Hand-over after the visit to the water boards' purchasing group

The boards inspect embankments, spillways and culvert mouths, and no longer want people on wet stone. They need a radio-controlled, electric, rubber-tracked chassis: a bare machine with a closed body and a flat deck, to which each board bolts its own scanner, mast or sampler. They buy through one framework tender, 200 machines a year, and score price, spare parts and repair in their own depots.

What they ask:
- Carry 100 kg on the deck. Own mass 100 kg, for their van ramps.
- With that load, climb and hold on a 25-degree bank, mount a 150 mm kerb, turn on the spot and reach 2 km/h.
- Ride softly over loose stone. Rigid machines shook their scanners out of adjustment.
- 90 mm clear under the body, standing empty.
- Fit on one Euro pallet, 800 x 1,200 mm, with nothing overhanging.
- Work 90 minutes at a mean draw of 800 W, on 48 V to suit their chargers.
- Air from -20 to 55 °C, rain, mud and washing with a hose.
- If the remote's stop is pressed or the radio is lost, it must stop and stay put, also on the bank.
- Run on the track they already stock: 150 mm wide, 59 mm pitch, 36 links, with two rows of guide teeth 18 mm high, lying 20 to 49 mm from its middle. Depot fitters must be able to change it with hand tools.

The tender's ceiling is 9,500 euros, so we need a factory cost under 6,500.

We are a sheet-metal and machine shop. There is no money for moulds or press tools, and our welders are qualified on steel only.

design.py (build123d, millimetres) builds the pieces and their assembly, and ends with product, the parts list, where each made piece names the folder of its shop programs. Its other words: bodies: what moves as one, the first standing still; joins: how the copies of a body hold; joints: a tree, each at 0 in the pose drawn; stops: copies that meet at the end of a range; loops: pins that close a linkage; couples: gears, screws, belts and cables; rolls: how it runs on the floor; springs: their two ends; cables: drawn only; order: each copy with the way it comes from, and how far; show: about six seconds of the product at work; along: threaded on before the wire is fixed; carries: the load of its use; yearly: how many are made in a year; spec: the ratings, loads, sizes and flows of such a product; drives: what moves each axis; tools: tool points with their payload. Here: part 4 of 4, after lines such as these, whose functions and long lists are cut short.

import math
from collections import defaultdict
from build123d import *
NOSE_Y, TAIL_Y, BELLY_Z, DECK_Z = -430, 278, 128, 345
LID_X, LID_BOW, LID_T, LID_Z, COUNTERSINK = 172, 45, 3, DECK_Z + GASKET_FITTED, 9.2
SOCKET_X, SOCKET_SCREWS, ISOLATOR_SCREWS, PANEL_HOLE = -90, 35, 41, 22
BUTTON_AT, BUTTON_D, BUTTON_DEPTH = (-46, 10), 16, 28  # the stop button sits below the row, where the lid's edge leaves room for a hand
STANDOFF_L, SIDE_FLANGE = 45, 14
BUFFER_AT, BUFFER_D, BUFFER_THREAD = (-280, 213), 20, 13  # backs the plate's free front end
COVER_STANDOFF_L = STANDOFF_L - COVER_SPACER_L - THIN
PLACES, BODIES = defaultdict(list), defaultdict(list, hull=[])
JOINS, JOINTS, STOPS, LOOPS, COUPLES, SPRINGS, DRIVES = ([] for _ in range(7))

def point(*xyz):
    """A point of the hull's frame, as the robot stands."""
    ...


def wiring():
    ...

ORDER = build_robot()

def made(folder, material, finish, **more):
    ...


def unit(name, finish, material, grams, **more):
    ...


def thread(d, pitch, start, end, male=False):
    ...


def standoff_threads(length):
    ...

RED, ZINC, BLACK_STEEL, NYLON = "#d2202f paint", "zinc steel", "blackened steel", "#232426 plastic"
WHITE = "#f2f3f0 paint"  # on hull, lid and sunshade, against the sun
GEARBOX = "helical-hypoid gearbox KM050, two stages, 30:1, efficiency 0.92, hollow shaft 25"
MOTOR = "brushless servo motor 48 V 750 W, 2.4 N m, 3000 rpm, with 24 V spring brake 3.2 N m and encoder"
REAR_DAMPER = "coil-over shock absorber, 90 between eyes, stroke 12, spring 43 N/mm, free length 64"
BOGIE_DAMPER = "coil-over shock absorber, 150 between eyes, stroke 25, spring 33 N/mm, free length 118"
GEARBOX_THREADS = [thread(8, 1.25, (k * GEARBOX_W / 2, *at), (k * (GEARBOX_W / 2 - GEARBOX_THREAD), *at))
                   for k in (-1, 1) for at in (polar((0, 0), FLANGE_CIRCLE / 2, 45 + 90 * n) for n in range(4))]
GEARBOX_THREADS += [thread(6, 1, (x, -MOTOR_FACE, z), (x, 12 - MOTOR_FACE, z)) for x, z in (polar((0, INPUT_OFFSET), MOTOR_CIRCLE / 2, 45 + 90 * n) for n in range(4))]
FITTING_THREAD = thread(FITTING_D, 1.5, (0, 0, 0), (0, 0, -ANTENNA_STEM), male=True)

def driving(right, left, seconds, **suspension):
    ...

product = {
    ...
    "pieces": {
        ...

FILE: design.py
        "Sprocket disc": made("sprocket_disc", "PA6", NYLON),
        "Cover face": made("cover_face", "mild steel S235", RED),
        "Cover skirt": made("cover_skirt", "mild steel S235", RED),
        "Cover back": made("cover_back", "aluminium 5052-H32", "black anodised"),
        "Cover spacer": made("cover_spacer", "free-cutting steel 11SMnPb30", ZINC),
        "Left side plate": made("left_side_plate", "structural steel S355", RED),
        "Right side plate": made("right_side_plate", "structural steel S355", RED),
        "Battery tray": made("battery_tray", "aluminium 5052-H32", "aluminium"),
        "Battery strap": made("battery_strap", "aluminium 5052-H32", "aluminium"),
        "Battery pad": made("battery_pad", "foam", "black rubber"),
        "Front pack foam": made("front_pack_foam", "foam", "black rubber"),
        "Rear pack foam": made("rear_pack_foam", "foam", "black rubber"),
        "Pack foam hoop": made("pack_foam_hoop", "foam", "black rubber"),
        "Equipment plate": made("equipment_plate", "aluminium 5052-H32", "aluminium"),
        "Cable comb": made("cable_comb", "acetal (POM)", "white plastic"),
        "Stop board": made("stop_board", "FR4", "green plastic"),
        "Front shaft gusset": made("front_shaft_gusset", "mild steel S235", WHITE),
        "Rear shaft gusset": made("rear_shaft_gusset", "mild steel S235", WHITE),
        "Track": unit("rubber track 150 x 59, 36 links, steel cord", "#26282b rubber", "rubber NR", 7600),
        "Chain": unit("roller chain 08B-1, 46 links", "blackened steel", "steel", 410),
        "Chain wheel": unit("chain sprocket 08B-1, 17 teeth, hardened, hub 52 x 28, bore 25 with keyway", "blackened steel", "steel", 410),
        "Rear shock body": unit(REAR_DAMPER, "chrome", "aluminium", 55),
        "Rear shock rod": unit(REAR_DAMPER, "blackened steel", "steel", 60),
        "Rear shock spring": unit(REAR_DAMPER, "black paint", "spring steel", 95),
        "Recoil spring": unit("compression spring 7 x 28, 159 N/mm, free length 84", "black paint", "spring steel", 230),
        "Bogie shock body": unit(BOGIE_DAMPER, "chrome", "aluminium", 65),
        "Bogie shock rod": unit(BOGIE_DAMPER, "chrome", "steel", 80),
        "Front bogie shock spring": unit(BOGIE_DAMPER, "black paint", "spring steel", 190),
        "Rear bogie shock spring": unit(BOGIE_DAMPER, "black paint", "spring steel", 190),
        "Gearbox case": unit(GEARBOX, "#3f6fa8 paint", "aluminium", 2340, threads=GEARBOX_THREADS),
        "Gearbox output": unit(GEARBOX, "steel", "steel", 1200),
        "Gearbox layshaft": unit(GEARBOX, "steel", "steel", 430),
        "Gearbox input": unit(GEARBOX, "steel", "steel", 130),
        "Motor stator": unit(MOTOR, "black paint", "aluminium", 1750),
        "Motor rotor": unit(MOTOR, "steel", "steel", 950),
        "Motor brake": unit(MOTOR, "dark grey paint", "steel", 650),
        "Motor encoder": unit(MOTOR, "black plastic", "PC", 100),
        "Battery": unit("lithium battery 48 V 30 Ah of power cells for discharge up to 75 C, with BMS protection and thermistor", "#2456a6 plastic", "ABS", 8500),
        "Motor driver": unit("two-channel brushless servo driver 48 V, 2 x 50 A, base plate up to 85 C, RC, CAN and RS-485 inputs", "black anodised", "aluminium", 1100),
        "Converter": unit("DC-DC converter 48 V to 24 V, 3 A, with input fuse", "aluminium", "aluminium", 220),
        "Fuse holder": unit("fuse holder with MIDI fuse 58 V 60 A", "black plastic", "PA6", 70),
        "Control fuse": unit("fuse holder with blade fuse 58 V 5 A", "black plastic", "PA6", 12),
        "Contactor": unit("DC contactor 48 V 100 A with precharge resistor, coil 24 V 5 W", "black plastic", "PA6", 190),
        "Radio receiver": unit("radio receiver 2.4 GHz, 9 channels, 5 V, with failsafe", "dark grey plastic", "ABS", 15),
        "Antenna": unit("puck antenna 2.4 GHz, M12 stem", "black plastic", "ASA", 30, threads=[FITTING_THREAD]),
        "Breather": unit("membrane vent plug M12", "black plastic", "PA6", 3, threads=[FITTING_THREAD]),
        "Wall seal": unit("flat seal 12 x 17 x 1", "black rubber", "rubber EPDM", 0.2),
        "Meter seal": unit("flat seal of the meter, 1 mm", "black rubber", "rubber EPDM", 0.4),
        "Isolator seal": unit("flat flange seal, screws 41 apart, 1 mm", "black rubber", "rubber EPDM", 1),
        "Socket seal": unit("flat flange seal, screws 35 apart, 1 mm", "black rubber", "rubber EPDM", 0.5),
        "Battery meter": unit("battery meter 48 V, snap-in", "black plastic", "ABS", 20),
        "Isolator": unit("battery isolator switch 48 V 100 A, removable key", "black plastic", "PA6", 90, threads=[thread(4, 0.7, (k * ISOLATOR_SCREWS / 2, 0, 0), (k * ISOLATOR_SCREWS / 2, 0, -9)) for k in (-1, 1)]),
        "Charging socket": unit("charging socket 60 V 10 A, keyed, with flap", "black plastic", "PA6", 20),
        "Stop button": unit("latching emergency stop button, head 30, for a 16 mm hole, opening contact 24 V DC 2 A, sealed", "#c8102e plastic", "PA6", 30,
                            threads=[thread(BUTTON_D, 1, (0, 0, 0), (0, 0, -12), male=True)]),
        "Stop seal": unit("flat seal of the stop button, 16 x 26 x 1", "black rubber", "rubber EPDM", 0.4),
        "Stop nut": unit("ring nut of the stop button, M16 x 1", "black plastic", "PA6", 1, threads=[thread(BUTTON_D, 1, (0, 0, 0), (0, 0, 4))]),
        "Bearing 6201 inner ring": {"bought": "BEARING 6201-2RS", "finish": "steel", "material": "bearing steel 100Cr6"},
        "Bearing 6201 outer ring": {"bought": "BEARING 6201-2RS", "finish": "steel", "material": "bearing steel 100Cr6"},
        "Bearing 6003 inner ring": {"bought": "BEARING 6003-2RS", "finish": "steel", "material": "bearing steel 100Cr6"},
        "Bearing 6003 outer ring": {"bought": "BEARING 6003-2RS", "finish": "steel", "material": "bearing steel 100Cr6"},
        "Bearing 6005 inner ring": {"bought": "BEARING 6005-2RS", "finish": "steel", "material": "bearing steel 100Cr6"},
        "Bearing 6005 outer ring": {"bought": "BEARING 6005-2RS", "finish": "steel", "material": "bearing steel 100Cr6"},
        "Pivot bush": unit("PTFE-lined bronze flanged bush 20 x 23 x 16.5, runs dry", "bronze", "phosphor bronze", 16),
        "Rear arm bush": unit("PTFE-lined bronze flanged bush 55 x 60 x 12.5, runs dry", "bronze", "phosphor bronze", 65),
        "Shaft seal": unit("shaft lip seal 30 x 42 x 7", "black rubber", "rubber NBR", 12),
        "Circlip 25": unit("circlip DIN 471 25 x 1.2", "blackened steel", "spring steel", 2, flexible=True),
        "Circlip 55": unit("circlip DIN 471 55 x 2", "blackened steel", "spring steel", 11, flexible=True),
        "Long key": unit("parallel key DIN 6885 A 8 x 7 x 50", "steel", "steel C45", 21),
        "Short key": unit("parallel key DIN 6885 A 8 x 7 x 25", "steel", "steel C45", 10),
        "Standoff": unit("hexagon standoff M8 x 45, male and female", "zinc steel", "steel", 52, threads=standoff_threads(STANDOFF_L)),
        "Cover standoff": unit("hexagon standoff M8 x 25, male and female", "zinc steel", "steel", 29, threads=standoff_threads(COVER_STANDOFF_L)),
        "Buffer": unit("rubber buffer 20 x 45 with an M8 steel insert", "black rubber", "rubber NR", 25, threads=[thread(8, 1.25, (0, 0, 0), (0, 0, BUFFER_THREAD))]),
        "Lid spacer": unit("spacer 4.5 x 8 x 3.5", "zinc steel", "steel", 0.9),
        "Lid screw with thread lock": {"bought": "ISO10642 M4x12", "finish": WHITE},
        "Clinch stud": {"bought": "STUD M5x16"},
        "Clinch standoff": {"bought": "STANDOFF M3x8"},
        "Board screw with nylon patch": {"bought": "ISO4762 M3x8"},
        "Motor screw with thread lock": {"bought": "ISO4762 M6x16"},
        "Guide screw with thread lock": {"bought": "ISO4762 M5x20"},
        "Housing screw with thread lock": {"bought": "ISO7380 M8x20"},
        "Gearbox screw with thread lock": {"bought": "ISO7380 M8x30"},
        "Sprocket screw with thread lock": {"bought": "ISO7380 M8x45"},
        "Eye bolt with thread lock": {"bought": "ISO4762 M8x30", "finish": BLACK_STEEL},
        "Crank bolt": {"bought": "ISO4762 M8x60"},
        "Anchor bolt": {"bought": "ISO4762 M8x80"},
        "Roller screw with thread lock": {"bought": "ISO4762 M8x16", "finish": BLACK_STEEL},
        "Bogie bolt": {"bought": "ISO4762 M12x90", "finish": BLACK_STEEL},
        "Rod screw with thread lock": {"bought": "ISO4762 M12x110"},
        "Stop screw with thread lock": {"bought": "ISO4762 M12x20"},
        "Frame screw with thread lock": {"bought": "ISO4762 M16x100"},
        "Panel screw with nylon patch": {"bought": "ISO7380 M4x10", "finish": BLACK_STEEL},
        "Socket and comb screw": {"bought": "ISO7380 M4x12", "finish": ZINC},
        "Cap screw with thread lock": {"bought": "ISO7380 M5x16", "finish": ZINC},
        "Outer cap screw with thread lock": {"bought": "ISO4017 M5x12", "finish": ZINC},
        "Side standoff screw with thread lock": {"bought": "ISO7380 M8x16"},
        "Cover standoff screw with thread lock": {"bought": "ISO7380 M8x40"},
        "End screw with thread lock": {"bought": "ISO7380 M8x16", "finish": BLACK_STEEL},
        "Lug bolt": {"bought": "ISO7380 M8x45", "finish": ZINC},
        "Shade screw with thread lock": {"bought": "ISO7380 M8x30", "finish": ZINC},
        "Lock nut M4": {"bought": "ISO10511 M4"},
        "Lock nut M5": {"bought": "ISO7040 M5"},
        "Lock nut M8": {"bought": "ISO7040 M8"},
        "Lock nut M12": {"bought": "ISO7040 M12"},
        "Tension screw": unit("socket cap screw M8 x 100, threaded to the head", "blackened steel", "steel", 39, threads=[thread(8, 1.25, (0, 0, -2), (0, 0, -100), male=True)]),
        "Black lock nut M8": {"bought": "ISO7040 M8", "finish": BLACK_STEEL},
        "Collar nut with thread lock": {"bought": "ISO4032 M8"},
        "Fitting nut": {"bought": "ISO4035 M12x1.5"},
        "Wave washer": unit("wave washer DIN 137 A 8.4 x 15 x 0.5, 1.7 high when free", "blackened steel", "spring steel", 0.5, flexible=True),
        "Washer M5": {"bought": "ISO7089 M5"},
        "Washer M8": {"bought": "ISO7089 M8"},
        "Washer M16": {"bought": "ISO7089 M16"},
        "Tension washer": unit("washer ISO 7092 8.4 x 15", "zinc steel", "steel", 1.5),
        "Roller washer": unit("washer ISO 7093 8.4 x 24", "zinc steel", "steel", 6),
        "End washer": unit("shaft end washer 8.4 x 32 x 2.5", "blackened steel", "steel", 15),
        "Thrust washer": unit("shim ring DIN 988 55 x 68 x 1", "stainless steel", "stainless steel 304", 10),
    },
    "bodies": BODIES,
    "joins": JOINS,
    "joints": JOINTS,
    "stops": STOPS,
    "loops": LOOPS,
    "couples": COUPLES,
    "springs": SPRINGS,
    "drives": DRIVES,
    "rolls": {"along": [0, -1, 0], "wheels": []},
    "tools": [{"on": "Lid-1", "at": point(0, (NOSE_Y + TAIL_Y) / 2, LID_Z + LID_T), "payload_kg": 100}],
    "carries": [{"on": ["Lid-1"], "newtons": 981}],
    # Rails
    #   48 V, 60 A: battery (30 Ah) > fuse > isolator > contactor > driver, on 10 mm2; the return runs from the driver to the battery.
    #     The charging socket (10 A) goes to the battery's own charging port, behind its protection.
    #   48 V, 5 A: isolator's switched side > control fuse > converter and battery meter, on 0.75 and 0.5 mm2.
    #   24 V, 3 A: converter > stop board (1.3 A).     5 V, 0.5 A: stop board > radio receiver.
    # Drivers and inputs
    #   Each motor (16 A, 40 A peak): its channel of the driver, by the orange cable, 3 x 4 mm2 and screen.
    #   Each encoder: its input of the driver, by the green cable.
    #   Each brake (24 V, 0.5 A) and the contactor's coil (24 V, 0.2 A): a MOSFET of the stop board, by a grey pair.
    #   Receiver: antenna by coax; throttle, steering and the stop channel to the driver, and the stop channel to the stop board too.
    #   Stop: the transmitter's stop button, or a lost signal, acts by two ways. The driver stops by its own input, whatever the board does;
    #     the board drops the driver's enable, the contactor and both brakes, as its watchdog does. The isolator's key cuts all but the charging socket.
    #     The stop button on the tail breaks the 24 V that feeds both brakes and the contactor's coil, whatever the MOSFETs do.
    # Heat leaves through the closed steel hull: the driver is bedded on the floor with thermal paste, the gearboxes are bolted to the walls
    #   in the tail, and the pack stands in the cool nose.
    "cables": wiring(),
    "order": ORDER,
    "show": [driving(300, 300, 1.2), driving(450, 450, 0.8, front_swing_arm=6, front_bogie=-12),
             driving(600, 600, 0.8, front_swing_arm=0, front_bogie=0, rear_swing_arm=6, rear_bogie=-12, rear_arm=2, idler_slide=2),
             driving(800, 400, 1.4, rear_swing_arm=0, rear_bogie=0, rear_arm=0, idler_slide=0), driving(0, 0, 1.8)],
    "spec": {"grams": 100000, "volts": 48, "watts": 800, "run_hours": 1.5, "celsius": [-20, 55], "use": "vehicle, outdoor",
             "loads": [{"joint": drive["joint"], "newton_metres": drive["rated"]} for drive in DRIVES]},
}
